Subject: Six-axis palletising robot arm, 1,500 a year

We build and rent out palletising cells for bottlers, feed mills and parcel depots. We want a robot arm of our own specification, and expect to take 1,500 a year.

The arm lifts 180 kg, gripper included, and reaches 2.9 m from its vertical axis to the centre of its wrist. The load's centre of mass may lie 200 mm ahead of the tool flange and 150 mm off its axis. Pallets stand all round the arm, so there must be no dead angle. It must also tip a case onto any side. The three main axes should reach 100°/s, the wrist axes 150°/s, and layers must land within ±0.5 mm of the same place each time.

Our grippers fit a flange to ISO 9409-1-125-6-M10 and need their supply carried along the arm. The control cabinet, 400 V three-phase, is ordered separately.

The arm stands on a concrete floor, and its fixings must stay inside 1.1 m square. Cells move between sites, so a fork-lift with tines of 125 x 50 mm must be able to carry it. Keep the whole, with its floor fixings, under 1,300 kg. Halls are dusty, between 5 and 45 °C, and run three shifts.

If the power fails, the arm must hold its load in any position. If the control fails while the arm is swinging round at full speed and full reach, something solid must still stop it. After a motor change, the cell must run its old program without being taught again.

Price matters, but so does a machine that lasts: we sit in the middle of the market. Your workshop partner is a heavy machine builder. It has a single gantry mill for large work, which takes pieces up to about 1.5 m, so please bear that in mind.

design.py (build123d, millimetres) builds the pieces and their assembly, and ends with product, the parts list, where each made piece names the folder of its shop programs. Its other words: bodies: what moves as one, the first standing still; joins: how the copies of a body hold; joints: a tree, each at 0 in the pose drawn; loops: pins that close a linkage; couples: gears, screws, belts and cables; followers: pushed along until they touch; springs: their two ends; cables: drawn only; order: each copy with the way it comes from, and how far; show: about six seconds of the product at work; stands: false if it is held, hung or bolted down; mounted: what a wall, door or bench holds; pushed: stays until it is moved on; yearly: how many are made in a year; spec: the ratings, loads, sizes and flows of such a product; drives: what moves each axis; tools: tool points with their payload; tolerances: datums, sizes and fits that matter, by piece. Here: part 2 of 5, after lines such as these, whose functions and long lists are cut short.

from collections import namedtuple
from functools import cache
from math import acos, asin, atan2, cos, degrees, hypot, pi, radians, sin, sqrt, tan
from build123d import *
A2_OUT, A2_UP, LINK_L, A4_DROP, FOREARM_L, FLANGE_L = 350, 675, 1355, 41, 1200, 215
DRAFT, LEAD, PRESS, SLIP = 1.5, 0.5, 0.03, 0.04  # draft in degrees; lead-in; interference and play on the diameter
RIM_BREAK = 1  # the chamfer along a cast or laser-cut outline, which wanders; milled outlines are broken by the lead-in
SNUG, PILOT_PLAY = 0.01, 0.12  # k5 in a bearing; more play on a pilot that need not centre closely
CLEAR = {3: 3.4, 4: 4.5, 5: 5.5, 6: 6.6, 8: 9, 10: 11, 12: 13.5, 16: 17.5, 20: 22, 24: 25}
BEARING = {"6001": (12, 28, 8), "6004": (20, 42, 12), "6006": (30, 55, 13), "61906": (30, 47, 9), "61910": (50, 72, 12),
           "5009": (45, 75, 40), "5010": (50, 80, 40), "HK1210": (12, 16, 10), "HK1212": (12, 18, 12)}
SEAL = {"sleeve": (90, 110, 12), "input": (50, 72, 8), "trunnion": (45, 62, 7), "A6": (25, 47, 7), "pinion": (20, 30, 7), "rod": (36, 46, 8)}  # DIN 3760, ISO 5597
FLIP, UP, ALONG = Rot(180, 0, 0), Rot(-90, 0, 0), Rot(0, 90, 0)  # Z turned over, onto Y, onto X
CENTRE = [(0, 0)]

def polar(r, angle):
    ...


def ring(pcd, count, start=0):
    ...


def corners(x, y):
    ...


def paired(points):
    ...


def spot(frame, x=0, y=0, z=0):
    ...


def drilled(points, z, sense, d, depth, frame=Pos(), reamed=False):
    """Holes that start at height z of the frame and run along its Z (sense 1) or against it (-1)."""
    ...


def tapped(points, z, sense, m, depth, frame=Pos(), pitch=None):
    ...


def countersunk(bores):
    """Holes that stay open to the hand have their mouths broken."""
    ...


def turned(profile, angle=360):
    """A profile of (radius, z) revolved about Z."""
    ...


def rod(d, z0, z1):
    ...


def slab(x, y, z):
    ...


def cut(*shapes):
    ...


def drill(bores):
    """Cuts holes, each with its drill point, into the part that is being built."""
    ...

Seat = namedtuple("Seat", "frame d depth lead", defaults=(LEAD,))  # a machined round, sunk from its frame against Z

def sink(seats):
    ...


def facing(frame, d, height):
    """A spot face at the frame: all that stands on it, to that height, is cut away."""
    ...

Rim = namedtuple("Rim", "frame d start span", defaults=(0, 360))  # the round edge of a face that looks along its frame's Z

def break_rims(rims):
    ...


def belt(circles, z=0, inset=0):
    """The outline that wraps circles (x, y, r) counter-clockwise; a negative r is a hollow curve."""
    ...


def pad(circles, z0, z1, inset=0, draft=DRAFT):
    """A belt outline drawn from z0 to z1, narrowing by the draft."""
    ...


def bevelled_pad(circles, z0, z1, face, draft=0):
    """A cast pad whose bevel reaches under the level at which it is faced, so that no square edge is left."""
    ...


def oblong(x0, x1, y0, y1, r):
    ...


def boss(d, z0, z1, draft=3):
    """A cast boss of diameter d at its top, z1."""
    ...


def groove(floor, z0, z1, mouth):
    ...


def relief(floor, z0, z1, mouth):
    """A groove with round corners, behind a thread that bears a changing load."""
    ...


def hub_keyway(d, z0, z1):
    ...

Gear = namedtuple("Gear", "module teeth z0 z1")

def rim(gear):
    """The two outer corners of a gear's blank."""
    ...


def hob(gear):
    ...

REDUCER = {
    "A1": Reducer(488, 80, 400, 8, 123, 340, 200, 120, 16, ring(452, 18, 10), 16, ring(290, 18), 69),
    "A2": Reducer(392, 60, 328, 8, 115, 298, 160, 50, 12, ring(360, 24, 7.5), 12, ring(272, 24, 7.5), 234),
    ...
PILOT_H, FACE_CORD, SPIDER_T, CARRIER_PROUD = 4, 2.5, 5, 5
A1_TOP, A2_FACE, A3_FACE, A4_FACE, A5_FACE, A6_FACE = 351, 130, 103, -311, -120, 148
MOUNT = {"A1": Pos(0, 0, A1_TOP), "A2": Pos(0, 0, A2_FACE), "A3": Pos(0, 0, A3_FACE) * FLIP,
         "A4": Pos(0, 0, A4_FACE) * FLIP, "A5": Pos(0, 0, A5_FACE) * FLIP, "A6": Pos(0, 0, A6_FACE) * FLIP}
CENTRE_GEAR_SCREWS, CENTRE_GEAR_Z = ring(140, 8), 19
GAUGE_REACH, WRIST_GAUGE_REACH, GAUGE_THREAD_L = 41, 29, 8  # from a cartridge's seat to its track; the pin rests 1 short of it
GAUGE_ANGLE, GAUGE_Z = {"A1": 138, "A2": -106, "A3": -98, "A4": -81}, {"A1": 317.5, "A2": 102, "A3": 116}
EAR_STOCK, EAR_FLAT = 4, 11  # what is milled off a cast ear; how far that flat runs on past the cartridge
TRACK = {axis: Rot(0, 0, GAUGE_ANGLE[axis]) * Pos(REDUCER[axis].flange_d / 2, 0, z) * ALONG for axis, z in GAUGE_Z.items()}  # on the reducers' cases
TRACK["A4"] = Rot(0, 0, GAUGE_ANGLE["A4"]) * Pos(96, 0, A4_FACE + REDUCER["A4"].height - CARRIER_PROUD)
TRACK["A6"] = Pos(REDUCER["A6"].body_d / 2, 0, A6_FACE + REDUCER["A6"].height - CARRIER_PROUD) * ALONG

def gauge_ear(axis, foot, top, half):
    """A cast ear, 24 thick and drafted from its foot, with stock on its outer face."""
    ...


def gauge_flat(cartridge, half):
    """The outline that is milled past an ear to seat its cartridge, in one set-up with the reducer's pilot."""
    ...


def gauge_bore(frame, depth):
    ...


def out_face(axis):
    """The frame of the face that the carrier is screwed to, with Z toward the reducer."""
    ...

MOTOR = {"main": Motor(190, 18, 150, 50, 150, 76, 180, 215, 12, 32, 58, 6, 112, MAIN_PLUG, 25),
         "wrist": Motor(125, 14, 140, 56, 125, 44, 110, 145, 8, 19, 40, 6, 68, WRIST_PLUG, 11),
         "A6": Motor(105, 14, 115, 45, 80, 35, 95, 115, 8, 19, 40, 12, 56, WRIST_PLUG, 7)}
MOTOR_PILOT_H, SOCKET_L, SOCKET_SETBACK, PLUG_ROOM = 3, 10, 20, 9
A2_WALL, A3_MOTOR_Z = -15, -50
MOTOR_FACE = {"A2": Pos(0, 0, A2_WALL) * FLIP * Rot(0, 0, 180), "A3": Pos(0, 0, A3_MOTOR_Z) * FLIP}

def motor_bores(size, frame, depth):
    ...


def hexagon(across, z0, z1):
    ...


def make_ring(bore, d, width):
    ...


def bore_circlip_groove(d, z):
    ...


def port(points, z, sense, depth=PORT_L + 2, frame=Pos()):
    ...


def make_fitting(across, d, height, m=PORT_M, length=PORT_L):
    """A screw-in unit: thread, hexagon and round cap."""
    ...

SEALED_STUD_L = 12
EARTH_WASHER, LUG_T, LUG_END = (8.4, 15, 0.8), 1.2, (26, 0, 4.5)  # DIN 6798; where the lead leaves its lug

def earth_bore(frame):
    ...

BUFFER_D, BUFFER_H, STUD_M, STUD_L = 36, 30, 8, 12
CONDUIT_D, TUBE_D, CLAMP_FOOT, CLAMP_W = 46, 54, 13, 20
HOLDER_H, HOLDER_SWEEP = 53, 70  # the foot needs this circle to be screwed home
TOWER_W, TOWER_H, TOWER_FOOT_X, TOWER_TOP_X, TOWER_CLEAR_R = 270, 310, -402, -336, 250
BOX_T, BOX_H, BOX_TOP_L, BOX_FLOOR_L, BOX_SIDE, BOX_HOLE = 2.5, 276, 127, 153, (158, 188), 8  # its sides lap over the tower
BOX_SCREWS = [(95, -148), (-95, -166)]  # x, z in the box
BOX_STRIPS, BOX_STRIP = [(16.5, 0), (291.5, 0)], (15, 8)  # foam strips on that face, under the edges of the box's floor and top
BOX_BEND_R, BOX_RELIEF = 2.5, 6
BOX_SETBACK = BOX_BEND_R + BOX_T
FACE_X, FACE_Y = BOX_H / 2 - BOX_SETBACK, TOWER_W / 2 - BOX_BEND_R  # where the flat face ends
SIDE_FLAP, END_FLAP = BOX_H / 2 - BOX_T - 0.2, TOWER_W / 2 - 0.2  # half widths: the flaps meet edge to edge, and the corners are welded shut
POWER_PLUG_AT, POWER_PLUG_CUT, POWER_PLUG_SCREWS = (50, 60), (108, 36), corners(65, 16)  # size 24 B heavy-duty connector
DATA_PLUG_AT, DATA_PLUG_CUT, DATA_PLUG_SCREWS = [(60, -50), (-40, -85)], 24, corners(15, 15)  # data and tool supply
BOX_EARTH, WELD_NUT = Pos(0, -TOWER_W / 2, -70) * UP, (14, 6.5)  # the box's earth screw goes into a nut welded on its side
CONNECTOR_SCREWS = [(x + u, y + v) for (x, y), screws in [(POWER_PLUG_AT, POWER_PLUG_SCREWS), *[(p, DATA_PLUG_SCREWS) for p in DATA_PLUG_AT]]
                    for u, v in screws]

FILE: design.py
def channel(width, legs):
    """The section of two opposite flaps of the box with their bends; they point to -Y."""
    with BuildSketch() as section:
        RectangleRounded(width, 400, BOX_SETBACK, align=(Align.CENTER, Align.MAX))
        with Locations((0, -BOX_T)):
            RectangleRounded(width - 2 * BOX_T, 400, BOX_BEND_R, align=(Align.CENTER, Align.MAX), mode=Mode.SUBTRACT)
        Rectangle(width - 2 * BOX_SETBACK, 4 * BOX_T, mode=Mode.SUBTRACT)
        for side, leg in zip((Align.MIN, Align.MAX), legs):
            with Locations((0, -leg)):
                Rectangle(width, 400, align=(side, Align.MAX), mode=Mode.SUBTRACT)
    return section.sketch


def make_connector_box():
    with BuildPart() as part:
        extrude(Plane.YZ * channel(TOWER_W + 2 * BOX_T, (200, 200)), SIDE_FLAP, both=True)
        with BuildSketch(Plane.XZ):
            Polygon((SIDE_FLAP, 0), (-SIDE_FLAP, 0), (-SIDE_FLAP, -BOX_SIDE[1]), (SIDE_FLAP, -BOX_SIDE[0]), align=None)
            with Locations(BOX_SCREWS):
                Circle(BOX_HOLE / 2, mode=Mode.SUBTRACT)
        extrude(amount=TOWER_W, both=True, mode=Mode.INTERSECT)
        extrude(Plane.XZ * channel(BOX_H, (BOX_TOP_L, BOX_FLOOR_L)), END_FLAP, both=True)
        add(slab((-FACE_X, FACE_X), (-FACE_Y, FACE_Y), (-BOX_T, 0)))
        with Locations(corners(BOX_H / 2, TOWER_W / 2 + BOX_T)):
            Box(2 * BOX_RELIEF, 2 * BOX_RELIEF, 2 * BOX_RELIEF, mode=Mode.SUBTRACT)
        with Locations(POWER_PLUG_AT):
            Box(*POWER_PLUG_CUT, 4 * BOX_T, mode=Mode.SUBTRACT)
        drill(drilled(DATA_PLUG_AT, 0, -1, DATA_PLUG_CUT, BOX_T) + drilled(CONNECTOR_SCREWS, 0, -1, CLEAR[4], BOX_T)
              + drilled(CENTRE, 0, -1, CLEAR[8], BOX_T, BOX_EARTH))
    return part.part


def make_weld_nut():
    """DIN 929 M8."""
    with BuildPart() as part:
        add(hexagon(WELD_NUT[0], 0, WELD_NUT[1]))
        cut(rod(8, 0, WELD_NUT[1]))
    return part.part


def make_box_seal():
    return slab((-BOX_STRIP[0] / 2, BOX_STRIP[0] / 2), (-TOWER_W / 2, TOWER_W / 2), (0, BOX_STRIP[1]))


def make_power_connector():
    with BuildPart() as part:
        add(pad(oblong(-71, 71, -22, 22, 4), 0, 4, draft=0))
        add(pad(oblong(-59, 59, -21, 21, 5), 4, 28, draft=0))
        add(pad(oblong(-60, 60, -22, 22, 6), 28, 98, draft=3))
        add([pad(oblong(x - 14, x + 14, -27, 27, 3), 12, 44, draft=0) for x in (-36, 36)])  # locking levers
        add(Pos(0, 0, 70) * ALONG * rod(36, -88, -50))
        add(slab((-50, 50), (-16, 16), (-22, 0)))
        drill(drilled(POWER_PLUG_SCREWS, 0, 1, CLEAR[4], 4))
    return part.part


def make_earth_lug():
    """DIN 46234 8-16."""
    with BuildPart() as part:
        extrude(belt([(0, 0, 8), (22, 0, 4)]), LUG_T)
        add(Pos(LUG_END) * ALONG * rod(8.2, -12, 0))
        cut(rod(8.4, 0, LUG_T))
    return part.part


def make_round_connector():
    with BuildPart() as part:
        add(pad(oblong(-20, 20, -20, 20, 4), 0, 4, draft=0))
        add(turned([(0, -16), (11, -16), (11, 4), (15, 4), (15, 30, 1), (12, 30), (12, 58), (8, 70), (0, 70)]))
        drill(drilled(DATA_PLUG_SCREWS, 0, 1, CLEAR[4], 4))
    return part.part


# ---------------------------------------------------------------- Rotating column (origin on A1, at the base's underside)
PIVOT, SHOULDER = (-448, 606), Pos(A2_OUT, A2_UP)
COLUMN_SIDE = [(A2_OUT, A2_UP, 212), (-130, 1058, -378), (*PIVOT, 70), (-215, 432, 60), (150, 682, 310)]
COLUMN_NEAR = [(700, -300, 20), (700, 2, 20), (135, 142, -120), (-170, -10, 200), (-420, -78, 300), (-700, 202, 20), (-700, -300, 20)]  # x, z
COLUMN_FAR, COLUMN_FAR_R = (80, 480, -236), 1600  # crown of the far wall
COLUMN_WALL, COLUMN_EDGE_R, WELL_FLOOR, FLOOR_T = 14, (20, 45), 420, 20
DRUM_R, DRUM_SHOULDER, DRUM_TOP = REDUCER["A1"].flange_d / 2, 388, 474
WELL_MOUTH = [(-125, 111, 45), (-175, 111, 45), (-238, 88, 45), (-238, -98, 45), (40, -112, 50), (32, 5, 45)]  # x, z
MOTOR_POCKET = [(A2_OUT, A2_UP, 160), (215, 600, 105)]
A1_CENTRES = 150
A1_MOTOR = UP * Pos(-A1_CENTRES, 0, WELL_FLOOR) * Rot(0, 0, -90)
TAIL_Z, TAIL_PAD, PIVOT_D, PIVOT_DEPTH = 228, [(*PIVOT, 46), (-372, 512, 22), (-300, 462, 18), (-318, 560, 22)], 50, 60
PIVOT_SCREWS, PIVOT_M, PIVOT_FLOOR = paired([(0, 14)]), 12, TAIL_Z - PIVOT_DEPTH - 2  # the cap's bolts pass through the pin into its seat's floor
HARNESS_EXIT, TOOL_EXIT, TAIL_SCREWS = (-346, 516), (-436, 466), [(-392, 540), (-303, 470)]
TOOL_HOLE = Pos(-375, 466, 110) * Rot(0, 0, 144.8) * UP
TUBE_CLAMP = Pos(-205, 622, -170) * Rot(0, 0, 140)  # in the well
DECK_Y, RDC_X, RDC_FEET = 682, -370, corners(50, 45)
EYE_BOLT = Pos(PIVOT[0], DECK_Y, 180) * UP
A2_LUGS = [oblong(180, 332, 408, 466, 10), [(116, 548, 10), (150, 452, 10), (190, 470, 10), (164, 571, 10)]]  # the buffers meet these
A2_CARTRIDGE, A2_EAR = SHOULDER * TRACK["A2"] * Pos(0, 0, GAUGE_REACH), (10, GAUGE_Z["A2"] + 13, 10)  # the ear's foot, top and half length
A2_FLAT, A2_FLAT_Z = gauge_flat(A2_CARTRIDGE, A2_EAR[2]), GAUGE_Z["A2"] - EAR_FLAT
A1_PLUG, COLUMN_EARTH = Pos(50, WELL_FLOOR + 1, -130) * UP, Pos(-10, WELL_FLOOR + 1, -125) * UP * Rot(0, 0, 170)  # in the well
COLUMN_BOSS, COLUMN_RIB = Pos(62, 677, 62), [(62, 677, 9), (165, 765, 9)]  # a thread for accessories, closed by a screw
COLUMN_SEATS = {
    "below": [Seat(UP * MOUNT["A1"] * FLIP, REDUCER["A1"].body_d, REDUCER["A1"].back + 1)],
    "above": [facing(A1_MOTOR, 247, 4), Seat(A1_MOTOR, MOTOR["main"].pilot_d, MOTOR_PILOT_H + 1),
              Seat(UP * Pos(0, 0, WELL_FLOOR + 3), SEAL["sleeve"][1], 19, 0), facing(A1_PLUG, 26, 3), facing(COLUMN_EARTH, 56, 3)],
    "near": [facing(SHOULDER * out_face("A2"), 340, 9), Seat(SHOULDER * out_face("A2"), REDUCER["A2"].pilot_d, PILOT_H + 1),
             Seat(Pos(*PIVOT, TAIL_Z), PIVOT_D, TAIL_Z - PIVOT_FLOOR)],
    "far": [facing(SHOULDER * MOTOR_FACE["A2"], 296, 4), Seat(SHOULDER * MOTOR_FACE["A2"], MOTOR["main"].pilot_d, MOTOR_PILOT_H + 1),
            Seat(SHOULDER * MOTOR_FACE["A2"] * Pos(0, 0, -MOTOR_PILOT_H - 1), SEAL["input"][1], 14)],
}
COLUMN_BORES = (tapped(REDUCER["A1"].case_holes, A1_TOP, 1, 16, 23, UP)
                + drilled(REDUCER["A2"].out_holes, 0, -1, CLEAR[12], 34, SHOULDER * out_face("A2"))
                + motor_bores("main", A1_MOTOR, 24) + motor_bores("main", SHOULDER * MOTOR_FACE["A2"], 20)
                + tapped(TAIL_SCREWS, TAIL_Z, -1, 8, 13) + tapped(RDC_FEET, DECK_Y, -1, 5, 10, UP * Pos(RDC_X, 0))
                + tapped(CENTRE, 0, -1, 12, 23, EYE_BOLT) + drilled(CENTRE, 4, -1, 25, 24, TOOL_HOLE) + tapped(PIVOT_SCREWS, PIVOT_FLOOR, -1, PIVOT_M, 27, Pos(PIVOT))
                + gauge_bore(A2_CARTRIDGE, 22) + port(CENTRE, 0, -1, FLOOR_T + 6, A1_PLUG) + earth_bore(COLUMN_EARTH) + tapped(CENTRE, 0, -1, 10, 20, COLUMN_BOSS))
OUTRIGGER_X, OUTRIGGER_Y, OUTRIGGER_T, OUTRIGGER_SCREWS = -62, 407, 8, [(-16, -226), (16, -226)]
OUTRIGGER = UP * Pos(OUTRIGGER_X, 0, OUTRIGGER_Y)
COLUMN_BORES += tapped(OUTRIGGER_SCREWS, 0, -1, 8, 14, OUTRIGGER) + tapped(CENTRE, -34, 1, STUD_M, 38, TUBE_CLAMP)


def upright(circles, y0, y1, inset=0):
    """An outline in (x, z), drawn along Y."""
    return Plane.XZ.location * pad(circles, -y1, -y0, inset, 0)


def rim_of(solid, side):
    """The edges round the side of a drafted solid that looks toward +Z (1) or -Z (-1)."""
    edges = [e for f in solid.faces() if side * f.normal_at().Z > 0.3 for e in f.edges()]
    return [e for e in edges if edges.count(e) == 1]


def column_hull(inset):
    """The side outline, drafted both ways, between the swept near wall and the crowned far wall."""
    with BuildPart() as near:
        add(pad(COLUMN_SIDE, 0, 260, inset))
        add(upright(COLUMN_NEAR, 300, 1000, inset), mode=Mode.INTERSECT)
        fillet(rim_of(near.part, 1), COLUMN_EDGE_R[0] - inset)
    with BuildPart() as part:
        add(pad(COLUMN_SIDE, 0, -260, inset))
        with Locations(Pos(COLUMN_FAR) * Pos(0, 0, COLUMN_FAR_R) * UP):
            Sphere(COLUMN_FAR_R - inset, mode=Mode.INTERSECT)
        fillet(rim_of(part.part, -1), COLUMN_EDGE_R[1] - inset)
        add(near.part)
    return part.part


def column_drum(inset, foot):
    with BuildPart() as part:
        with BuildSketch():
            with BuildLine():
                Polyline((0, DRUM_TOP - inset), (0, foot), (DRUM_R - inset, foot), (DRUM_R - inset, DRUM_SHOULDER))
                Bezier((DRUM_R - inset, DRUM_SHOULDER), (DRUM_R - inset - 8, DRUM_TOP - inset), (0, DRUM_TOP - inset))
            make_face()
        revolve(axis=Axis.Y)
    return part.part


@cache
def column_skin(stock=0):
    with BuildPart() as part:
        add(column_hull(0))
        add(column_drum(0, A1_TOP - stock))
        add(bevelled_pad(TAIL_PAD, 170, TAIL_Z + stock, TAIL_Z, DRAFT))
        add([pad(lug, 0, 84) for lug in A2_LUGS])
        add(SHOULDER * gauge_ear("A2", *A2_EAR))
        add([COLUMN_BOSS * boss(28, -32, 0), pad(COLUMN_RIB, 12, 34)])
        add(upright(oblong(RDC_X - 66, RDC_X + 66, -62, 62, 12), 664, DECK_Y + stock))
        add(EYE_BOLT * bevelled_pad([(0, 0, 19)], -30, stock, 0, DRAFT))
        add(OUTRIGGER * pad(oblong(-30, 30, -242, -190, 12), -34, 0, draft=0))
        cut(OUTRIGGER * pad(oblong(-32, 32, -270, -213, 8), 0, 40, draft=0))
    return part.part


@cache
def column_room():
    """The well of the A1 motor and the pocket of the A2 motor, which are one room."""
    with BuildPart() as part:
        add(column_hull(COLUMN_WALL))
        add(column_drum(COLUMN_WALL + 6, A1_TOP))
        cut(slab((-600, 700), (300, WELL_FLOOR + 3), (-300, 300)), SHOULDER * rod(370, A2_WALL - 3, 300))
        cut(Pos(PIVOT) * rod(124, PIVOT_FLOOR - 12, 300), Pos(PIVOT) * boss(60, PIVOT_FLOOR, PIVOT_FLOOR - 42, 10), TUBE_CLAMP * boss(30, -30, 0))
        add(upright(WELL_MOUTH, 560, 830))
        add(pad(MOTOR_POCKET, -60, -260, draft=0))
    return part.part


def column_ways():
    """The A1 gear room and the cored holes."""
    return [UP * turned([(0, A1_TOP - 20), (195, A1_TOP - 20), (195, WELL_FLOOR - FLOOR_T, 4), (0, WELL_FLOOR - FLOOR_T)]),
            UP * rod(98, 380, 440), A1_MOTOR * rod(88, -30, 20), SHOULDER * rod(62, -30, 40), Pos(HARNESS_EXIT) * rod(62, 150, 250)]


def make_column():
    with BuildPart() as part:
        add(column_skin())
        cut(column_room())
        for hollow in column_ways():
            cut(hollow)
        sink([seat for side in COLUMN_SEATS.values() for seat in side])
        cut(pad(A2_FLAT, A2_FLAT_Z, A2_EAR[1] + 1, draft=0))
        drill(COLUMN_BORES)
    return part.part


A1_PINION, CENTRE_GEAR = Gear(3, 24, -52, -26), Gear(3, 76, 0, 22)
A1_PINION_BLANK = [(16, A1_PINION.z0, LEAD), *rim(A1_PINION), (26, A1_PINION.z1), (26, -MOTOR["main"].collar, 1), (16, -MOTOR["main"].collar, LEAD)]
PINION_SET_SCREW = Pos(0, 26, -16) * UP
A1_PINION_BORES = tapped(CENTRE, 0, -1, 6, 13, PINION_SET_SCREW)
CENTRE_GEAR_BLANK = [(55, 0, LEAD), *rim(CENTRE_GEAR), (55, CENTRE_GEAR.z1, LEAD)]
CENTRE_GEAR_BORES = drilled(CENTRE_GEAR_SCREWS, 0, 1, CLEAR[6], CENTRE_GEAR.z1 + 1)


def make_a1_pinion():
    with BuildPart() as part:
        add(turned(A1_PINION_BLANK))
        hob(A1_PINION)
        cut(hub_keyway(MOTOR["main"].shaft_d, A1_PINION.z0, 0))
        drill(A1_PINION_BORES)
    return part.part


def make_a1_centre_gear():
    with BuildPart() as part:
        add(turned(CENTRE_GEAR_BLANK))
        hob(CENTRE_GEAR)
        drill(CENTRE_GEAR_BORES)
    return part.part


TAIL_BRACKET, TAIL_BRACKET_T = [(-346, 520, 42), (-392, 540, 12), (*TOOL_EXIT, 42), (-303, 470, 13)], 5
OUTRIGGER_SHAPE, OUTRIGGER_CLAMPS = oblong(-28, 28, -405, -215, 10), [(0, -372), (-12, -335)]  # the counterbalance swings down inside the upper one
OUTRIGGER_BORES = tapped(OUTRIGGER_CLAMPS, OUTRIGGER_T, -1, STUD_M, OUTRIGGER_T + 3)
FITTING_D, FITTING_H = 56, 26


def make_tail_bracket():
    with BuildPart() as part:
        extrude(belt(TAIL_BRACKET), TAIL_BRACKET_T)
        drill(drilled(TAIL_SCREWS, 0, 1, CLEAR[8], TAIL_BRACKET_T) + drilled([HARNESS_EXIT, TOOL_EXIT], 0, 1, FITTING_D, TAIL_BRACKET_T))
    return part.part


def make_conduit_fitting():
    bore = CONDUIT_D / 2 + 0.25
    neck, behind = FITTING_D / 2 - 0.15, -TAIL_BRACKET_T - 0.3
    barb = [(bore, behind - 5), (neck - 0.5, behind - 5), (neck + 0.85, behind)]
    return turned([*barb, (neck, behind), (neck, 0), (35, 0), (35, 14, 2), (30, 14), (29, FITTING_H, 2), (bore, FITTING_H)])


def make_conduit_outrigger():
    with BuildPart() as part:
        extrude(belt(OUTRIGGER_SHAPE), OUTRIGGER_T)
        drill(drilled(OUTRIGGER_SCREWS, 0, 1, CLEAR[8], OUTRIGGER_T) + OUTRIGGER_BORES)
    return part.part


def make_grommet():
    return turned([(10, -10), (12.9, -10, 1), (12.9, 0), (16, 0), (16, 3, 1), (10, 3, 1)])


def make_eye_bolt():
    """DIN 580 M12."""
    with BuildPart() as part:
        add(turned([(0, -20), (6, -20, 0.6), (6, 0), (15, 0), (15, 6), (9, 11), (0, 11)]))
        with Locations(Pos(0, 0, 28) * UP):
            Torus(21, 6)
    return part.part


# Resolver converter box, under the pendant
RDC = UP * Pos(RDC_X, 0, DECK_Y)
RDC_SHAPE, RDC_H, RDC_FLOOR, RDC_LID_T = oblong(-70, 70, -100, 100, 10), 34, 4, 2
RDC_ROOM, RDC_LID_SCREWS = oblong(-64, 64, -88, 88, 8), corners(55, 94)
BOARD_SIZE, BOARD_T, BOARD_X, BOARD_HOLES, STANDOFF_H = (100, 160), 1.6, -10, corners(45, 75), 8
BOARD_PLUGS, BOARD_PLUG_H = [(36, 20 * k - 67) for k in range(6)] + [(36, 57)], 8  # pin 1 of J1 to J7
RDC_SOCKETS, RDC_OUTLET = [Pos(70, 24 * k, 20) * ALONG for k in range(-3, 4)], (28, 0, 30)  # six resolvers, then the data lead; their plugs point down
RDC_BORES = (tapped(RDC_LID_SCREWS, RDC_H, -1, 4, 10) + drilled(RDC_FEET, 0, 1, CLEAR[5], RDC_FLOOR + 1)
             + tapped(BOARD_HOLES, 0, 1, 3, RDC_FLOOR + 1, Pos(BOARD_X, 0)) + [b for at in RDC_SOCKETS for b in port(CENTRE, 0, -1, 9, at)])


def make_converter_box():
    with BuildPart() as part:
        extrude(belt(RDC_SHAPE), RDC_H)
        extrude(belt(RDC_ROOM, RDC_FLOOR), RDC_H, mode=Mode.SUBTRACT)
        drill(RDC_BORES)
    return part.part


def make_converter_lid():
    with BuildPart() as part:
        extrude(belt(RDC_SHAPE), RDC_LID_T)
        drill(drilled(RDC_LID_SCREWS, 0, 1, CLEAR[4], RDC_LID_T))
    return part.part


def make_converter_board():
    with BuildPart() as part:
        with BuildSketch():
            Rectangle(*BOARD_SIZE)
            with Locations(BOARD_HOLES):
                Circle(1.6, mode=Mode.SUBTRACT)
        extrude(amount=BOARD_T)
    return part.part


def make_standoff():
    with BuildPart() as part:
        add([hexagon(5.5, 0, STANDOFF_H), rod(3, -3.5, 0)])
        cut(rod(3, 2, STANDOFF_H))
    return part.part


def make_converter_connector():
    """An M12 panel socket with its angled plug."""
    drop, _, reach = RDC_OUTLET
    with BuildPart() as part:
        add(make_fitting(15, 14.5, reach + 7, length=6))
        add(Pos(0, 0, reach) * ALONG * rod(11, 0, drop))
    return part.part


# The teach pendant lies on the converter box.
PENDANT = RDC * Pos(40, -8, RDC_H + RDC_LID_T) * Rot(0, 0, 18)
PENDANT_SHAPE, PENDANT_H, SCREEN_SHAPE, STOP_BUTTON_AT = oblong(-145, 145, -115, 115, 30), 50, oblong(-105, 95, -70, 70, 4), (120, 45)


def make_pendant():
    with BuildPart() as part:
        extrude(belt(PENDANT_SHAPE, 12), PENDANT_H - 12)
        fillet(part.edges().filter_by(Plane.XY), 10)
        extrude(belt(PENDANT_SHAPE, 30, -1) - belt(PENDANT_SHAPE, 30, 1), 1, mode=Mode.SUBTRACT)  # seam of the two shells
        add(pad(oblong(-75, 35, -55, 70, 20), 14, 0, draft=20))  # hand grip
        add([Pos(p) * turned([(0, 8), (29, 8, 5), (29, PENDANT_H + 4, 5), (0, PENDANT_H + 4)]) for p in corners(124, 96)])  # bumpers
        with Locations((-5, 0, PENDANT_H)), GridLocations(18, 168, 9, 2):
            Box(13, 12, 4)  # keys
        extrude(belt(SCREEN_SHAPE, PENDANT_H - 3), 3, mode=Mode.SUBTRACT)
    return part.part


def make_pendant_screen():
    return pad(SCREEN_SHAPE, PENDANT_H - 3, PENDANT_H - 1, 1.5, 0)


def make_stop_button():
    return turned([(0, 0), (11, 0), (11, 10), (18, 12), (18, 24, 4), (0, 24)])


# ---------------------------------------------------------------- Link arm (origin on A2)
ROD_PIN, ELBOW = (-205, 0), Pos(0, LINK_L)
LINK_SIDE = [(0, LINK_L, 160), (-4634, 830, -4500), (-376, 200, -200), (*ROD_PIN, 60), (40, -185, -228), (170, 50, 32), (4640, 880, -4500)]
LINK_OUTER, LINK_CROWN_R = [(-100, 324), (900, 292), (1530, 214)], 1800  # y, z along the outer face; its radius across
LINK_INNER = [(-100, 132), (1530, 170)]
LINK_PARTING, LINK_WALL, LINK_EDGE_R = 186, 12, (26, 13)
HUB = [(197, A2_FACE), (199, LINK_PARTING), (197, 192), (191, 196), (140, 197), (128, 206), (0, 208)]
HUB_ROOM = [(0, 110), (159, 110), (157, 176, 8), (0, 186)]
RECESS_SHAPE, RECESS_FLOOR, ELBOW_Z = [(0, 0, 122), (0, -78, 70)], 186, A3_FACE + REDUCER["A3"].height
CYLINDER_Z, FORK_GAP, HORN_Z, ROD_PIN_D, ROD_PIN_L = 275, 44, 324, 45, 100
FORK_SLOT = [(*ROD_PIN, 52), (-275, 150, 40), (-330, -100, 20), (-170, -110, 42)]
KEEPER = Pos(*ROD_PIN, HORN_Z) * Rot(0, 0, 45)
KEEPER_SHAPE, KEEPER_T = [(36, 0, 14), (0, 0, 27), (-36, 0, 14), (0, 0, 27)], 5
KEEPER_PIN_SCREWS, KEEPER_SCREWS = [(-14, 0), (14, 0)], [(-36, 0), (36, 0)]
LINK_BOSSES = [Pos(x, y, z) for x in (-66, 94) for y, z in ((392, 332), (547, 326))]
LINK_CLAMPS, CLAMP_FLAT = [Pos(0, 145, 321), Pos(0, 1048, 273)], oblong(-72, 72, -26, 26, 12)  # each clamp stands in a sunk flat
LINK_MOUTHS = [oblong(-95, 75, 218, 305, 30), oblong(-42, 42, 192, 250, 24)]  # x, z: the harness goes in and out here
A3_CARTRIDGE, A3_EAR = ELBOW * TRACK["A3"] * Pos(0, 0, GAUGE_REACH), (170, GAUGE_Z["A3"] - 10, 34)
A3_FLAT, A3_FLAT_Z = gauge_flat(A3_CARTRIDGE, A3_EAR[2]), GAUGE_Z["A3"] + EAR_FLAT
LINK_EARTH, HEAD_NOSE_Z = Pos(-34, -122, RECESS_FLOOR) * Rot(0, 0, -25), 204  # the earth point is measured from the elbow
A2_PLUGS, A2_PLUG_Z = [(0, -100), (70, -40)], 210
LINK_SEATS = [Seat(MOUNT["A2"] * FLIP, REDUCER["A2"].body_d, REDUCER["A2"].back + 1, 0), Seat(ELBOW * out_face("A3"), REDUCER["A3"].pilot_d, PILOT_H + 1, 0)]
LINK_BORES = (tapped(REDUCER["A2"].case_holes, A2_FACE, 1, 12, 24)
              + drilled(REDUCER["A3"].out_holes, ELBOW_Z, 1, CLEAR[10], RECESS_FLOOR - ELBOW_Z + 1, ELBOW)
              + tapped(KEEPER_SCREWS, 0, -1, 8, 16, KEEPER) + [b for at in LINK_BOSSES for b in tapped(CENTRE, 0, -1, 12, 40, at)]
              + [b for at in LINK_CLAMPS for b in tapped(CENTRE, 0, -1, STUD_M, 26, at)] + gauge_bore(A3_CARTRIDGE, 24)
              + port(A2_PLUGS, A2_PLUG_Z, -1, 36) + earth_bore(ELBOW * LINK_EARTH))
ROD_PIN_BORE = drilled([ROD_PIN], HORN_Z, -1, ROD_PIN_D, ROD_PIN_L + 5)

def link_beam(inset):
    """The side outline, drafted both ways, between the flat inner face and the crowned outer face."""
    path = Edge.make_three_point_arc(*[(0, y, z) for y, z in LINK_OUTER])
    with BuildPart() as outer:
        add(pad(LINK_SIDE, LINK_PARTING, 360, inset))
        with Locations(Pos(path.arc_center) * ALONG):
            Torus(path.radius - LINK_CROWN_R, LINK_CROWN_R - inset, mode=Mode.INTERSECT)
        fillet(rim_of(outer.part, 1), LINK_EDGE_R[0] - inset)
    with BuildPart() as part:
        add(pad(LINK_SIDE, LINK_PARTING, 120, inset))
        with BuildSketch(Plane.YZ):
            Polygon(*[(y, z + inset) for y, z in LINK_INNER], *[(y, 400) for y, _ in LINK_INNER[::-1]], align=None)
        extrude(amount=400, both=True, mode=Mode.INTERSECT)
        fillet(rim_of(part.part, -1), max(LINK_EDGE_R[1] - inset, 3))
        add(outer.part)
    return part.part


@cache
def link_skin(stock=0):
    with BuildPart() as part:
        add(link_beam(0))
        add(turned([(0, A2_FACE - stock), (HUB[0][0] - stock / 28, A2_FACE - stock), *HUB[1:]]))
        loft([belt([(150, 62, 32), (128, -95, 26)], 190), belt([(166, 66, 28), (166, 50, 26)], 305)], ruled=True)  # front cheek
        for z in (LINK_PARTING - 30, LINK_PARTING + 6):
            add(pad([(150, -142, 16), (110, -70, 50)], LINK_PARTING, z))  # nose of the hub
        for z in (LINK_PARTING - 12, HEAD_NOSE_Z):
            add(pad([(0, LINK_L + 170, 21), (0, LINK_L + 140, 36)], LINK_PARTING, z))  # nose of the head
        add(ELBOW * boss(250 - stock / 10, 180, ELBOW_Z - stock))
        add(ELBOW * gauge_ear("A3", *A3_EAR))  # the arm's buffers meet its ends
        cut(pad(A3_FLAT, A3_FLAT_Z, A3_EAR[1] - 1, stock, -1 if stock else 0))
        add(KEEPER * pad(KEEPER_SHAPE, stock, -24, stock * tan(radians(DRAFT)) - 1, -DRAFT))
        add([at * boss(28, -18, 0, 12) for at in LINK_BOSSES])
        cut(*[at * pad(CLAMP_FLAT, 0, 12, draft=-25) for at in LINK_CLAMPS])
        add([pad([(*p, 15)], 200, A2_PLUG_Z + stock, draft=10) for p in A2_PLUGS])
    return part.part


@cache
def link_room():
    with BuildPart() as part:
        add(link_beam(LINK_WALL))
        add(slab((-300, 300), (-100, LINK_L - 95), (0, 400)), mode=Mode.INTERSECT)
        cut(rod(410, 100, 198), pad(FORK_SLOT, HORN_Z - ROD_PIN_L - 4, 350, -LINK_WALL, 0), ELBOW * pad(RECESS_SHAPE, 100, 350, -LINK_WALL, 0))
        cut(*[at * pad(CLAMP_FLAT, 0, -LINK_WALL, -LINK_WALL, 25) for at in LINK_CLAMPS])
        add(upright(LINK_MOUTHS[0], -30, 130))
        add(upright(LINK_MOUTHS[1], LINK_L - 190, LINK_L - 122))
    return part.part


def elbow_recess(stock=0):
    """It widens toward the harness; its floor has a raised ring for the screw heads, the earth point's boss, and two pads."""
    with BuildPart() as part:
        add(pad(RECESS_SHAPE, RECESS_FLOOR - 7, 290, draft=-1))
        cut(groove(94, RECESS_FLOOR - 9, RECESS_FLOOR + stock, 117), LINK_EARTH * rod(20, -9, stock))
        cut(*[Rot(0, 0, a) * pad(oblong(-32, 32, 52, 86, 9), RECESS_FLOOR - 8, RECESS_FLOOR - 0.5, draft=20) for a in (0, -100)])
    return ELBOW * part.part


def link_hollows(stock=0):
    return [turned(HUB_ROOM), elbow_recess(stock), ELBOW * rod(REDUCER["A3"].pilot_d - 10, 140, ELBOW_Z + PILOT_H + 3),
            pad(FORK_SLOT, CYLINDER_Z - FORK_GAP / 2, CYLINDER_Z + FORK_GAP / 2, draft=0)]


def make_link_arm():
    with BuildPart() as part:
        add(link_skin())
        cut(link_room())
        for hollow in link_hollows():
            cut(hollow)
        sink(LINK_SEATS)
        drill(LINK_BORES + ROD_PIN_BORE)
    return part.part


BOW_T, BUFFER_R, BOW_SPAN = 25, 236, 147
BOW_SHAPE = [(250, 12, 12), (*polar(323, 32), -120), (0, 0, 202), (*polar(323, BOW_SPAN - 32), -120),
             (*spot(Rot(0, 0, BOW_SPAN), 250, -12)[:2], 12), (*spot(Rot(0, 0, BOW_SPAN), 173, -6)[:2], 6),
             (0, 0, -166), (173, 6, 6)]
BOW_HOLES = REDUCER["A2"].case_holes[:10]
BOW_BUFFERS = [Pos(BUFFER_R, 0, BOW_T / 2) * Rot(90, 0, 0), Rot(0, 0, BOW_SPAN) * Pos(BUFFER_R, 0, BOW_T / 2) * UP]
BOW_STOP_SCREW = Rot(0, 0, BOW_SPAN) * Pos(216, -24, BOW_T)  # closes the thread for a further stop
BOW_BORES = ([b for at in BOW_BUFFERS for b in tapped(CENTRE, 0, -1, STUD_M, STUD_L + 3, at)] + drilled(BOW_HOLES, 0, 1, CLEAR[12], BOW_T + 1)
             + tapped(CENTRE, 0, -1, 10, BOW_T + 3, BOW_STOP_SCREW))


def make_buffer_bow():
    with BuildPart() as part:
        extrude(belt(BOW_SHAPE), BOW_T)
        chamfer(part.edges().filter_by(Plane.XY), RIM_BREAK)
        drill(BOW_BORES)
    return part.part


# ---------------------------------------------------------------- Arm housing (origin on A3)
ARM_REAR, WRIST_BACK, ARM_WALL, SHAFT_OFFSET, ARM_PILOT_D = -195, -437, 10, 85, 204
ARM_END = FOREARM_L + WRIST_BACK
# x, bottom, top, far side, near side, corner radius
ARM_ROWS = [(ARM_REAR - 5, -213, 142, -116, 88, 16), (-100, -208, 160, -119, 90, 18), (0, -201, 166, -121, 92, 22), (120, -191, 149, -121, 94, 32),
            (240, -179, 122, -120, 100, 52), (360, -169, 99, -119, 108, 78), (480, -162, 85, -119, 115, 102),
            (620, -161, 79, -120, 120, 120), (700, -161, 79, -120, 120, 120), (ARM_END + 5, -161, 79, -120, 120, 120)]
CROWN = radians(4)
ARM_FRONT = Pos(ARM_END, -A4_DROP) * ALONG
REAR_MOTORS = [Pos(ARM_REAR, side * SHAFT_OFFSET - A4_DROP) * ALONG * FLIP for side in (1, -1)]
ARM_PADS = [Pos(-168, 178) * UP, Pos(205, 152) * UP]
ARM_CLAMPS, ARM_HOLDER = [Pos(20, 171, -30) * UP, Pos(715, -A4_DROP, -126) * FLIP * Rot(0, 0, 90)], Pos(322, 106, -85) * UP
ARM_EARTH = ARM_PADS[1] * Pos(0, 50, -2) * Rot(0, 0, 90)
A3_BUFFERS = [Rot(0, 0, 29) * Pos(212, 0, 133) * UP, Rot(0, 0, -10) * Pos(212, 0, 133) * Rot(90, 0, 0)]
A3_BUFFER_LUG = [(*spot(Rot(0, 0, a), r, y)[:2], 8) for a, r, y in ((-10, 226, 8), (29, 226, -8), (29, 194, -8))] + [(0, 0, -185), (*spot(Rot(0, 0, -10), 194, 8)[:2], 8)]
A3_PLUGS = [Pos(0, 183, 80) * UP, Pos(0, -196, 58) * Rot(90, 0, 0)]  # filler and drain
# A hand hole on the far side, over the A6 motor's plugs; they pass the hole of its grommet
HATCH, HATCH_T, HATCH_HOLE = Pos(595, -A4_DROP, -124) * FLIP, 3, 40
HATCH_SHAPE, HATCH_WINDOW = oblong(-92, 92, -58, 58, 16), oblong(-75, 75, -40, 40, 20)
HATCH_SCREWS, HATCH_GROMMET = paired([(-70, 49), (0, 49), (70, 49)]), [(-45, 0)]
WRIST_SCREWS = [p for k, p in enumerate(REDUCER["A4"].case_holes) if k % 5 % 2 == 0]
A4_CASE_SCREWS = [p for p in REDUCER["A4"].case_holes if p not in WRIST_SCREWS]
A3_CUP_Z = A3_FACE - REDUCER["A3"].back - 3
ARM_SEATS = {
    "near": [Seat(Pos(0, 0, A3_FACE), REDUCER["A3"].body_d, 16), Seat(Pos(0, 0, A3_CUP_Z), SEAL["input"][1], SEAL["input"][2])],
    "far": [facing(MOTOR_FACE["A3"], 252, 4), Seat(MOTOR_FACE["A3"], MOTOR["main"].pilot_d, MOTOR_PILOT_H + 1)],
    "rear": [Seat(at, MOTOR["wrist"].pilot_d, 8) for at in REAR_MOTORS],
    "front": [Seat(ARM_FRONT, ARM_PILOT_D, 42)],
    "top": [facing(A3_PLUGS[0], 32, 3), facing(ARM_EARTH, 56, 3), facing(ARM_HOLDER, HOLDER_SWEEP, 5)],
    "bottom": [facing(A3_PLUGS[1], 24, 7)],
}
ARM_RIMS = {"near": Rim(Pos(0, 0, A3_FACE), REDUCER["A3"].flange_d, 35, 309), "front": Rim(ARM_FRONT, 2 * ARM_ROWS[-1][-1])}  # the first ends at the buffers' lug
ARM_PILOTS = [ARM_SEATS["near"][0], ARM_SEATS["far"][1], *ARM_SEATS["rear"], *ARM_SEATS["front"]]
ARM_BORES = (tapped(REDUCER["A3"].case_holes, A3_FACE, -1, 10, 24) + motor_bores("main", MOTOR_FACE["A3"], 29)
             + [b for at in REAR_MOTORS for b in motor_bores("wrist", at, 26)] + tapped(WRIST_SCREWS, 0, -1, 8, 22, ARM_FRONT)
             + countersunk(b for at in A3_BUFFERS + ARM_PADS for b in tapped(CENTRE, 0, -1, STUD_M, STUD_L + 3, at))
             + countersunk(b for at in (*ARM_CLAMPS, ARM_HOLDER) for b in tapped(CENTRE, 0, -1, STUD_M, 34, at)) + earth_bore(ARM_EARTH)
             + tapped(HATCH_SCREWS, 0, -1, 5, 12, HATCH) + [b._replace(depth=58) for at in A3_PLUGS for b in port(CENTRE, 0, -1, 14, at)])


def arm_section(x, y0, y1, z0, z1, r):
    """Four crowned sides and four round corners; it is a circle where r is half the size."""
    middle, half, rise, edges = (y0 + y1) / 2, (y1 - y0) / 2, tan(CROWN / 2), []
    for side, depth in ((1, z1), (-1, -z0)):
        cy, cz = (half - r - rise * (depth - r)) / (1 - rise ** 2), (depth - r - rise * (half - r)) / (1 - rise ** 2)
        flank_r = r + cz / sin(CROWN)
        quarter = [(half, 0), (half - flank_r * (1 - cos(CROWN / 2)), flank_r * sin(CROWN / 2)),
                   *[(cy + r * cos(t), cz + r * sin(t)) for t in (CROWN, pi / 4, pi / 2 - CROWN)]]
        points = [(x, middle + side * y, side * z) for y, z in quarter + [(0, depth)] + [(-y, z) for y, z in quarter[::-1]]]
        edges += [Edge.make_three_point_arc(*points[k:k + 3]) for k in range(0, 10, 2)]
    return Wire(edges)


def arm_outline(row, inset=0):
    x, y0, y1, z0, z1, r = row
    return arm_section(x, y0 + inset, y1 - inset, z0 + inset, z1 - inset, r - inset)


def arm_hull(inset):
    return Solid.make_loft([arm_outline(row, inset) for row in ARM_ROWS])


def arm_bevels(depth=3):
    """What is chamfered off round the rear face and round the hatch's pad."""
    rear = Solid.make_loft([arm_outline((ARM_REAR + x, *ARM_ROWS[0][1:]), RIM_BREAK - x) for x in (-depth, depth)], ruled=True)
    return [slab((ARM_REAR - depth, ARM_REAR + depth), (-300, 300), (-300, 300)) - rear,
            HATCH * (pad(HATCH_SHAPE, -depth, depth, -depth, 0) - pad(HATCH_SHAPE, -depth, depth, LEAD - depth, 45))]


@cache
def arm_skin(stock=0):
    with BuildPart() as part:
        add(arm_hull(0))
        add(slab((ARM_REAR - stock, ARM_END + stock), (-300, 300), (-300, 300)), mode=Mode.INTERSECT)
        add(boss(REDUCER["A3"].flange_d - stock / 20, 40, A3_FACE + stock, DRAFT))
        add(pad(A3_BUFFER_LUG, 60, 153, draft=0))
        add([at * bevelled_pad(oblong(-22, 22, -72, 72, 21), -60, 0, -2) for at in ARM_PADS])
        add([at * boss(30, -14, 0) for at in ARM_CLAMPS] + [A3_PLUGS[0] * bevelled_pad([(0, 0, 12.5)], -8, 2, 0)])
        add(ARM_HOLDER * bevelled_pad(oblong(-32, 32, -14, 14, 6), -38, 3, 0))
        add(HATCH * pad(HATCH_SHAPE, -24, stock, -1))
    return part.part


@cache
def arm_room():
    with BuildPart() as part:
        add(arm_hull(ARM_WALL))
        add(slab((ARM_REAR + 22, ARM_END - 40), (-300, 300), (-300, 300)), mode=Mode.INTERSECT)
        cut(turned([(0, A3_CUP_Z - 11), (150, A3_CUP_Z - 11), (150, 50), (182, 66), (182, 130), (0, 130)]), rod(290, -130, A3_MOTOR_Z + ARM_WALL))
        cut(*[Pos(p) * rod(30, A3_MOTOR_Z, A3_MOTOR_Z + 22) for p in ring(MOTOR["main"].pcd, 4, 45)])
        cut(A3_PLUGS[1] * rod(30, -52, 0))
        add(HATCH * pad(HATCH_WINDOW, -30, 20, draft=0))
        add([at * rod(MOTOR["wrist"].pilot_d - 6, -30, 20) for at in REAR_MOTORS])
        add(ARM_FRONT * rod(ARM_PILOT_D - 6, -50, 20))
    return part.part


def arm_hollows():
    """The reducer's cup and the motor's pocket, with the way of the input shaft between them."""
    r = REDUCER["A3"].body_d / 2
    return turned([(0, 130), (r - 3, 130), (r - 3, A3_FACE - 14), (r + 2, A3_FACE - 14), (r + 2, A3_CUP_Z), (31, A3_CUP_Z), (31, 0), (45, 0),
                   (45, A3_MOTOR_Z - 3), (134, A3_MOTOR_Z - 3, 4), (137, -140), (0, -140)])


def make_arm_housing():
    with BuildPart() as part:
        add(arm_skin())
        cut(arm_room())
        cut(arm_hollows())
        sink([seat for side in ARM_SEATS.values() for seat in side])
        cut(*arm_bevels())
        break_rims(ARM_RIMS.values())
        drill(ARM_BORES)
    return part.part


def make_hatch_cover():
    with BuildPart() as part:
        extrude(belt(HATCH_SHAPE), HATCH_T)
        drill(drilled(HATCH_SCREWS, 0, 1, CLEAR[5], HATCH_T) + drilled(HATCH_GROMMET, 0, 1, HATCH_HOLE, HATCH_T))
    return part.part


def make_hatch_grommet():
    waist, lip = HATCH_HOLE / 2 + 0.4, HATCH_HOLE / 2 + 3
    return turned([(9, -3, 1), (lip, -3, 2), (lip, 0), (waist, 0), (waist, HATCH_T), (lip, HATCH_T), (lip, HATCH_T + 3, 1), (9, HATCH_T + 3, 1)])


# ---------------------------------------------------------------- Counterbalance (Z along the cylinder from its pivot)
BARREL_D, BARREL_BORE, ROD_D, EYE_D, EYE_T, EYE_FLAT, BARREL_END, PORT_Z = 72, 56, 36, 140, 76, 58, 425, 385
GLAND_THREAD, ROD_THREAD = (64, 2), (24, 2)
# The piston seal passes thread and ports free, in the gland's wider bore, and a 20 degree ramp leads it into the honed length.
# The gland goes onto the rod from the piston's end, over a ramp of the same angle, so its seal never meets the spanner flats.
GLAND_BORE, RAMP, HONED_TO, ROD_RAMP_L = 60, tan(radians(20)), 373.5, 4
WELD_BEVEL, EYE_SPIGOT_D, EYE_SPIGOT_L = 6.5, BARREL_BORE + 1 - PILOT_PLAY, 5  # the eye's weld goes through the whole wall, and the spigot backs its root
# The piston would meet the gland only at 95 degrees of A2, past the end of the buffer's travel.
PISTON_Z, ROD_SHOULDERS, ROD_END, ROD_EYE_L, ROD_EYE_T, HONED_FROM = 89, (129, 516), 546, 84, 40, 82
ROD_FLATS, ROD_FLATS_Z = 30, (482, 498)  # across the flats, by which the eye is drawn against the rod's shoulder with 300 N m: 60 kN
LAND_D, LAND_Z, LAND_RING_Z = 28, 119, 125  # an O-ring on this land keeps the oil out of the piston's thread
BACK_UP_T = 1.4  # ISO 3601-4: a ring on the dry side of that O-ring, and of the gland's, closes the gap against 300 bar
BACK_UP_SLANT, BACK_UP_SLIT = 30, 0.3
LAND_GROOVE = (LAND_D / 2 - 2, LAND_RING_Z - 1.7 - BACK_UP_T, LAND_RING_Z + 1.7)
BARREL_RELIEF, GLAND_RELIEF = (GLAND_THREAD[0] / 2 + 0.25, 405, 410), (GLAND_THREAD[0] / 2 - 1.5, 421, BARREL_END)  # grooves: floor radius, from, to
BARREL_MOUTH = [(GLAND_BORE / 2 + 2 * RAMP, BARREL_RELIEF[1]), (GLAND_BORE / 2, BARREL_RELIEF[1] - 2),
                (GLAND_BORE / 2, HONED_TO + (GLAND_BORE - BARREL_BORE) / 2 / RAMP), (BARREL_BORE / 2, HONED_TO)]
BARREL = [(BARREL_BORE / 2 + 0.5, EYE_FLAT), (BARREL_D / 2, EYE_FLAT, WELD_BEVEL), (BARREL_D / 2, BARREL_END, LEAD),
          (GLAND_THREAD[0] / 2, BARREL_END), (GLAND_THREAD[0] / 2, BARREL_RELIEF[1]), *BARREL_MOUTH,
          (BARREL_BORE / 2, HONED_FROM), (BARREL_BORE / 2 + 0.5, HONED_FROM - 1)]  # the hone runs out in the wider end
ROD_RELIEFS = (10.5, LAND_Z - 4, LAND_Z), (10.5, ROD_SHOULDERS[1], ROD_SHOULDERS[1] + 4)
BARREL_BORES = [b for a in (90, -90) for b in drilled(CENTRE, BARREL_D / 2, -1, 8, 10, Pos(0, 0, PORT_Z) * Rot(a, 0, 0))]
ROD_SEAL_Z, GLAND_RING_Z, PISTON_SEAL = 413, 397, (46, PISTON_Z + 21, 8)  # the piston seal's groove: diameter, z, width
ROD_CHROME = 0.02
GLAND_GUIDE_R = ROD_D / 2 + ROD_CHROME + 0.03  # the gland's play is over the plated rod
GLAND = [(GLAND_GUIDE_R, 391, LEAD), (GLAND_BORE / 2 - 0.03, 391, LEAD), (GLAND_BORE / 2 - 0.03, 407.5), (GLAND_THREAD[0] / 2, 409.5), (GLAND_THREAD[0] / 2, BARREL_END),
         (36, BARREL_END, LEAD), (36, 435, 1), (25, 435), (25, 445, LEAD), (GLAND_GUIDE_R, 445, LEAD)]
GLAND_RING = GLAND_BORE - 4.5
GLAND_GROOVES = [(GLAND_BORE / 2 - 2, GLAND_RING_Z - 1.7, GLAND_RING_Z + 1.7 + BACK_UP_T), (23, ROD_SEAL_Z, ROD_SEAL_Z + SEAL["rod"][2] + 0.5)]
GLAND_BORES = drilled(ring(61, 2), 435, -1, 5, 5)  # for a pin spanner
PISTON = [(12, PISTON_Z), (27.97, PISTON_Z, 1), (27.97, ROD_SHOULDERS[0], 1), (LAND_D / 2, ROD_SHOULDERS[0], 1), (LAND_D / 2, LAND_Z), (12, LAND_Z)]
PISTON_GROOVE = (PISTON_SEAL[0] / 2, PISTON_SEAL[1], PISTON_SEAL[1] + PISTON_SEAL[2])
PISTON_ROD = [(0, PISTON_Z), (12, PISTON_Z, 1.5), (12, LAND_Z), ((LAND_D - SLIP) / 2, LAND_Z, LEAD), ((LAND_D - SLIP) / 2, ROD_SHOULDERS[0]),
              (ROD_D / 2 - ROD_RAMP_L * RAMP, ROD_SHOULDERS[0]), (ROD_D / 2, ROD_SHOULDERS[0] + ROD_RAMP_L),
              (ROD_D / 2, ROD_SHOULDERS[1], 1), (12, ROD_SHOULDERS[1]), (12, ROD_END, 1.5), (0, ROD_END)]
ROD_EYE_SHAPE = [(0, 0, 47), (-62, 44, -22), (3 - ROD_EYE_L, 19, 3), (3 - ROD_EYE_L, -19, 3), (-62, -44, -22)]
ROD_EYE_SEATS = [Seat(Pos(0, 0, ROD_EYE_T / 2), BEARING["5009"][1] - PRESS, ROD_EYE_T + 1)]  # N7
ROD_EYE_BORES = [b._replace(depth=b.thread_depth + 3.5) for b in tapped(CENTRE, -ROD_EYE_L, 1, ROD_THREAD[0], ROD_END - ROD_SHOULDERS[1] + 3, ALONG, ROD_THREAD[1])]
EYE_SEAT, EYE_SHOULDER = BEARING["5010"][1] - PRESS, -BEARING["5010"][2] / 2  # N7; the outer ring stands between this shoulder and a circlip
EYE_GROOVE = bore_circlip_groove(BEARING["5010"][1], -EYE_SHOULDER)
CYLINDER_EYE = [(36, -EYE_T / 2, LEAD), (EYE_D / 2, -EYE_T / 2, 1.5), (EYE_D / 2, EYE_T / 2, 1.5),
                (EYE_SEAT / 2, EYE_T / 2, LEAD), (EYE_SEAT / 2, EYE_SHOULDER), (36, EYE_SHOULDER)]
BREATHER = Pos(0, BARREL_D / 2, 76) * UP
BARREL_BORES += tapped(CENTRE, 0, -1, STUD_M, 11, BREATHER)
MANIFOLD_T, MANIFOLD_REACH, MANIFOLD_W, ACCUMULATOR_Y, ACCUMULATOR_THREAD, ACCUMULATOR_STUD_L = 36, 128, 40, 102, (18, 1.5), 14
MANIFOLD_SHAPE = [(0, 0, 48), (32, 54, -12), (15, 123, 5), (-15, 123, 5), (-32, 54, -12), (0, 0, 48), (-32, -54, -12), (-15, -123, 5), (15, -123, 5), (32, -54, -12)]
MANIFOLD_COLLAR, MANIFOLD_COLLAR_L = [(0, 0, 43)], 22
MANIFOLD_SEATS = [Seat(Pos(0, 0, MANIFOLD_T / 2), BARREL_D + 0.1, MANIFOLD_T + MANIFOLD_COLLAR_L + 1)]
MANIFOLD_ENDS = [Pos(0, MANIFOLD_REACH) * UP, Pos(0, -MANIFOLD_REACH) * UP * FLIP]  # bursting disc, plug
MANIFOLD_FACES = [Pos(-MANIFOLD_W / 2, y) * ALONG * FLIP for y in (66, -88)]  # gauge, filling valve
ACCUMULATORS = [Pos(0, side * ACCUMULATOR_Y, -MANIFOLD_T / 2) * FLIP for side in (1, -1)]
MANIFOLD_BORES = ([b for at in MANIFOLD_ENDS for b in drilled(CENTRE, 0, -1, 8, MANIFOLD_REACH - BARREL_D / 2 + 2, at)],
                  [b for at in MANIFOLD_ENDS + MANIFOLD_FACES for b in port(CENTRE, 0, -1, 13, at)]
                  + [b for at in ACCUMULATORS for b in tapped(CENTRE, 0, -1, ACCUMULATOR_THREAD[0], ACCUMULATOR_STUD_L + 1, at, ACCUMULATOR_THREAD[1])])
# The two bolts clamp cap, inner ring and the pin's collar to the column with 140 kN. The collar would lift at 2 kN m; 280 bar give 1.9.
PIVOT_END, CAP_TOP, PIVOT_WASHER = CYLINDER_Z + 19.5, CYLINDER_Z + EYE_T / 2 + 7, (13, 24, 2.5)  # ISO 7089
PIVOT_SHANK_R, PIVOT_COLLAR_R = (PIVOT_D + 0.05) / 2, 42  # the shank is ground to s6
PIVOT_PIN = [(0, TAIL_Z - PIVOT_DEPTH), (PIVOT_SHANK_R, TAIL_Z - PIVOT_DEPTH, 1), (PIVOT_SHANK_R, TAIL_Z), (PIVOT_COLLAR_R, TAIL_Z, LEAD),
             (PIVOT_COLLAR_R, TAIL_Z + 7, LEAD), (34, TAIL_Z + 7, 1), (34, CYLINDER_Z - 23, LEAD), (30, CYLINDER_Z - 23),
             (30, CYLINDER_Z - 20), (PIVOT_D / 2, CYLINDER_Z - 20), (PIVOT_D / 2, PIVOT_END, 1), (0, PIVOT_END)]
PIVOT_PIN_BORES = drilled(PIVOT_SCREWS, PIVOT_END, -1, CLEAR[PIVOT_M], PIVOT_END - PIVOT_FLOOR)
PIVOT_CAP = [(0, CYLINDER_Z + 20), (30, CYLINDER_Z + 20, LEAD), (30, CAP_TOP - 6), (54, CAP_TOP - 6, LEAD), (54, CAP_TOP, 1.5), (0, CAP_TOP)]
PIVOT_CAP_BORES = drilled(PIVOT_SCREWS, CAP_TOP, -1, CLEAR[PIVOT_M], 27)
HORN_PIN = [(0, -ROD_PIN_L), ((ROD_PIN_D - SLIP) / 2, -ROD_PIN_L, 1.5), ((ROD_PIN_D - SLIP) / 2, 0, LEAD), (0, 0)]
HORN_PIN_BORES = tapped(KEEPER_PIN_SCREWS, 0, -1, 8, 16)


def make_cylinder_eye():
    with BuildPart() as part:
        add(turned(CYLINDER_EYE))
        split(bisect_by=Plane.YZ.offset(EYE_FLAT), keep=Keep.BOTTOM)
        add(ALONG * turned([(0, EYE_FLAT), (EYE_SPIGOT_D / 2, EYE_FLAT), (EYE_SPIGOT_D / 2, EYE_FLAT + EYE_SPIGOT_L, LEAD), (0, EYE_FLAT + EYE_SPIGOT_L)]))
        cut(groove(*EYE_GROOVE, 36))
    return part.part


def make_cylinder_barrel():
    with BuildPart() as part:
        add(turned(BARREL))
        cut(groove(*BARREL_RELIEF, 20))
        drill(BARREL_BORES)
    return part.part


def make_manifold():
    with BuildPart() as part:
        extrude(belt(MANIFOLD_SHAPE, -MANIFOLD_T / 2), MANIFOLD_T)
        chamfer(part.edges().filter_by(Plane.XY), LEAD)
        extrude(belt(MANIFOLD_COLLAR, -MANIFOLD_T / 2), -MANIFOLD_COLLAR_L)
        chamfer(part.edges().group_by(Axis.Z)[0], LEAD)
        sink(MANIFOLD_SEATS)
        for bores in MANIFOLD_BORES:
            drill(bores)
    return part.part


def make_rod_gland():
    with BuildPart() as part:
        add(turned(GLAND))
        cut(groove(*GLAND_GROOVES[0], 30), groove(*GLAND_GROOVES[1], 15), groove(*GLAND_RELIEF, 32))
        drill(GLAND_BORES)
    return part.part


def make_piston():
    with BuildPart() as part:
        add(turned(PISTON))
        cut(groove(*PISTON_GROOVE, 30))
    return part.part


def make_piston_rod():
    with BuildPart() as part:
        add(turned(PISTON_ROD))
        cut(*[relief(*neck, 14) for neck in ROD_RELIEFS], groove(*LAND_GROOVE, 15))
        cut(*[Rot(0, 0, a) * slab((ROD_FLATS / 2, ROD_D), (-ROD_D, ROD_D), ROD_FLATS_Z) for a in (0, 180)])
    return part.part


def make_rod_seal():
    """A U-cup whose lips stand toward the oil."""
    bore, d, width = SEAL["rod"]
    return turned([(bore / 2, 0), (d / 2, 0), (d / 2 + 0.4, width), (d / 2 - 1.5, width), ((bore + d) / 4, width / 2), (bore / 2 + 1.5, width), (bore / 2 - 0.6, width)])


def make_rod_eye():
    with BuildPart() as part:
        extrude(belt(ROD_EYE_SHAPE, -ROD_EYE_T / 2), ROD_EYE_T)
        sink(ROD_EYE_SEATS)
        drill(ROD_EYE_BORES)
    return part.part


def turned_and_drilled(profile, bores):
    with BuildPart() as part:
        add(turned(profile))
        drill(bores)
    return part.part


def make_pivot_pin():
    return turned_and_drilled(PIVOT_PIN, PIVOT_PIN_BORES)


def make_pivot_cap():
    return turned_and_drilled(PIVOT_CAP, PIVOT_CAP_BORES)


def make_horn_pin():
    return turned_and_drilled(HORN_PIN, HORN_PIN_BORES)


def make_keeper_plate():
    with BuildPart() as part:
        extrude(belt(KEEPER_SHAPE), KEEPER_T)
        drill(drilled(KEEPER_SCREWS + KEEPER_PIN_SCREWS, 0, 1, CLEAR[8], KEEPER_T))
    return part.part


def make_accumulator():
    """Welded diaphragm accumulator with its oil port below and its gas valve above."""
    with BuildPart() as part:
        with BuildSketch(Plane.XZ):
            with Locations((0, 92)):
                RectangleRounded(125, 140, 58)
                Rectangle(127, 5)  # weld bead
                RectangleRounded(109, 122, 50, mode=Mode.SUBTRACT)
            Rectangle(200, 400, align=(Align.MAX, Align.CENTER), mode=Mode.SUBTRACT)
        revolve(axis=Axis.Z)
        add([rod(ACCUMULATOR_THREAD[0], -ACCUMULATOR_STUD_L, 0), hexagon(32, 0, 14), rod(30, 14, 28), hexagon(24, 158, 170), rod(18, 170, 178)])
        cut(rod(8, -ACCUMULATOR_STUD_L, 40))
    return part.part


def make_pressure_gauge():
    with BuildPart() as part:
        add(make_fitting(19, 12, 32, length=SEALED_STUD_L))
        add(turned([(0, 30), (30, 30, 2), (30, 54, 1), (26, 54), (26, 51), (27, 51), (27, 50), (0, 50)]))
    return part.part


def make_gauge_dial():
    with BuildPart() as part:
        add(rod(54, 50, 51))
        with Locations((0, 0, 51)), PolarLocations(23.5, 21, 135, 270, endpoint=True):
            Box(4, 0.6, 0.4, mode=Mode.SUBTRACT)  # a tick every 20 bar
        add(pad([(20, -6, 0.8), (-6, 2, 2.5)], 51, 52, draft=0))  # hand
    return part.part


BELLOWS_Z, BELLOWS_FOLDS, BELLOWS_WALL, CLIP_W = (435, ROD_SHOULDERS[1] - 2), 7, 4, 9
CUFFS = 24.2, ROD_D / 2 - 0.5  # inner radii, on the gland and on the rod


def make_bellows():
    start, end = BELLOWS_Z
    step = (end - start - 22) / (2 * BELLOWS_FOLDS)
    inside = [(CUFFS[0], start), (CUFFS[0], start + 11)] + [((46, 23)[k % 2], start + 11 + (k + 1) * step) for k in range(2 * BELLOWS_FOLDS - 1)]
    inside += [(CUFFS[1], end - 11), (CUFFS[1], end)]
    return turned(inside + [(r + BELLOWS_WALL, z) for r, z in inside[::-1]])


def make_hose_clip(cuff):
    """DIN 3017 worm-drive clip, drawn tight on a cuff of the bellows."""
    r = cuff + BELLOWS_WALL - 0.3
    with BuildPart() as part:
        add(make_ring(2 * r, 2 * r + 1.4, CLIP_W))
        add(Pos(0, r + 4.2, CLIP_W / 2) * ALONG * rod(8, -9, 9))
    return part.part


# ---------------------------------------------------------------- Wrist (origin at the wrist's centre)
Mitre = namedtuple("Mitre", "module teeth face bore front back hub_d land_d key_z key_l")
MITRE = {"large": Mitre(2.5, 28, 12, 30, 30, 50, 48, 38, -41, 16), "small": Mitre(2, 20, 8, 12, 15, 30, 26, 24, -24, 14)}
MITRE["long"] = MITRE["small"]._replace(back=40, land_d=17)
LAY_X, FLAT_X = 96, 5
A6_MITRE = Pos(0, 0, LAY_X) * FLIP


def shaft_flat(beyond=0):
    """What is milled off a shaft's end to drive a small mitre gear."""
    return slab((FLAT_X, 7), (-5, 5), (-MITRE["small"].back, beyond - MITRE["small"].front))
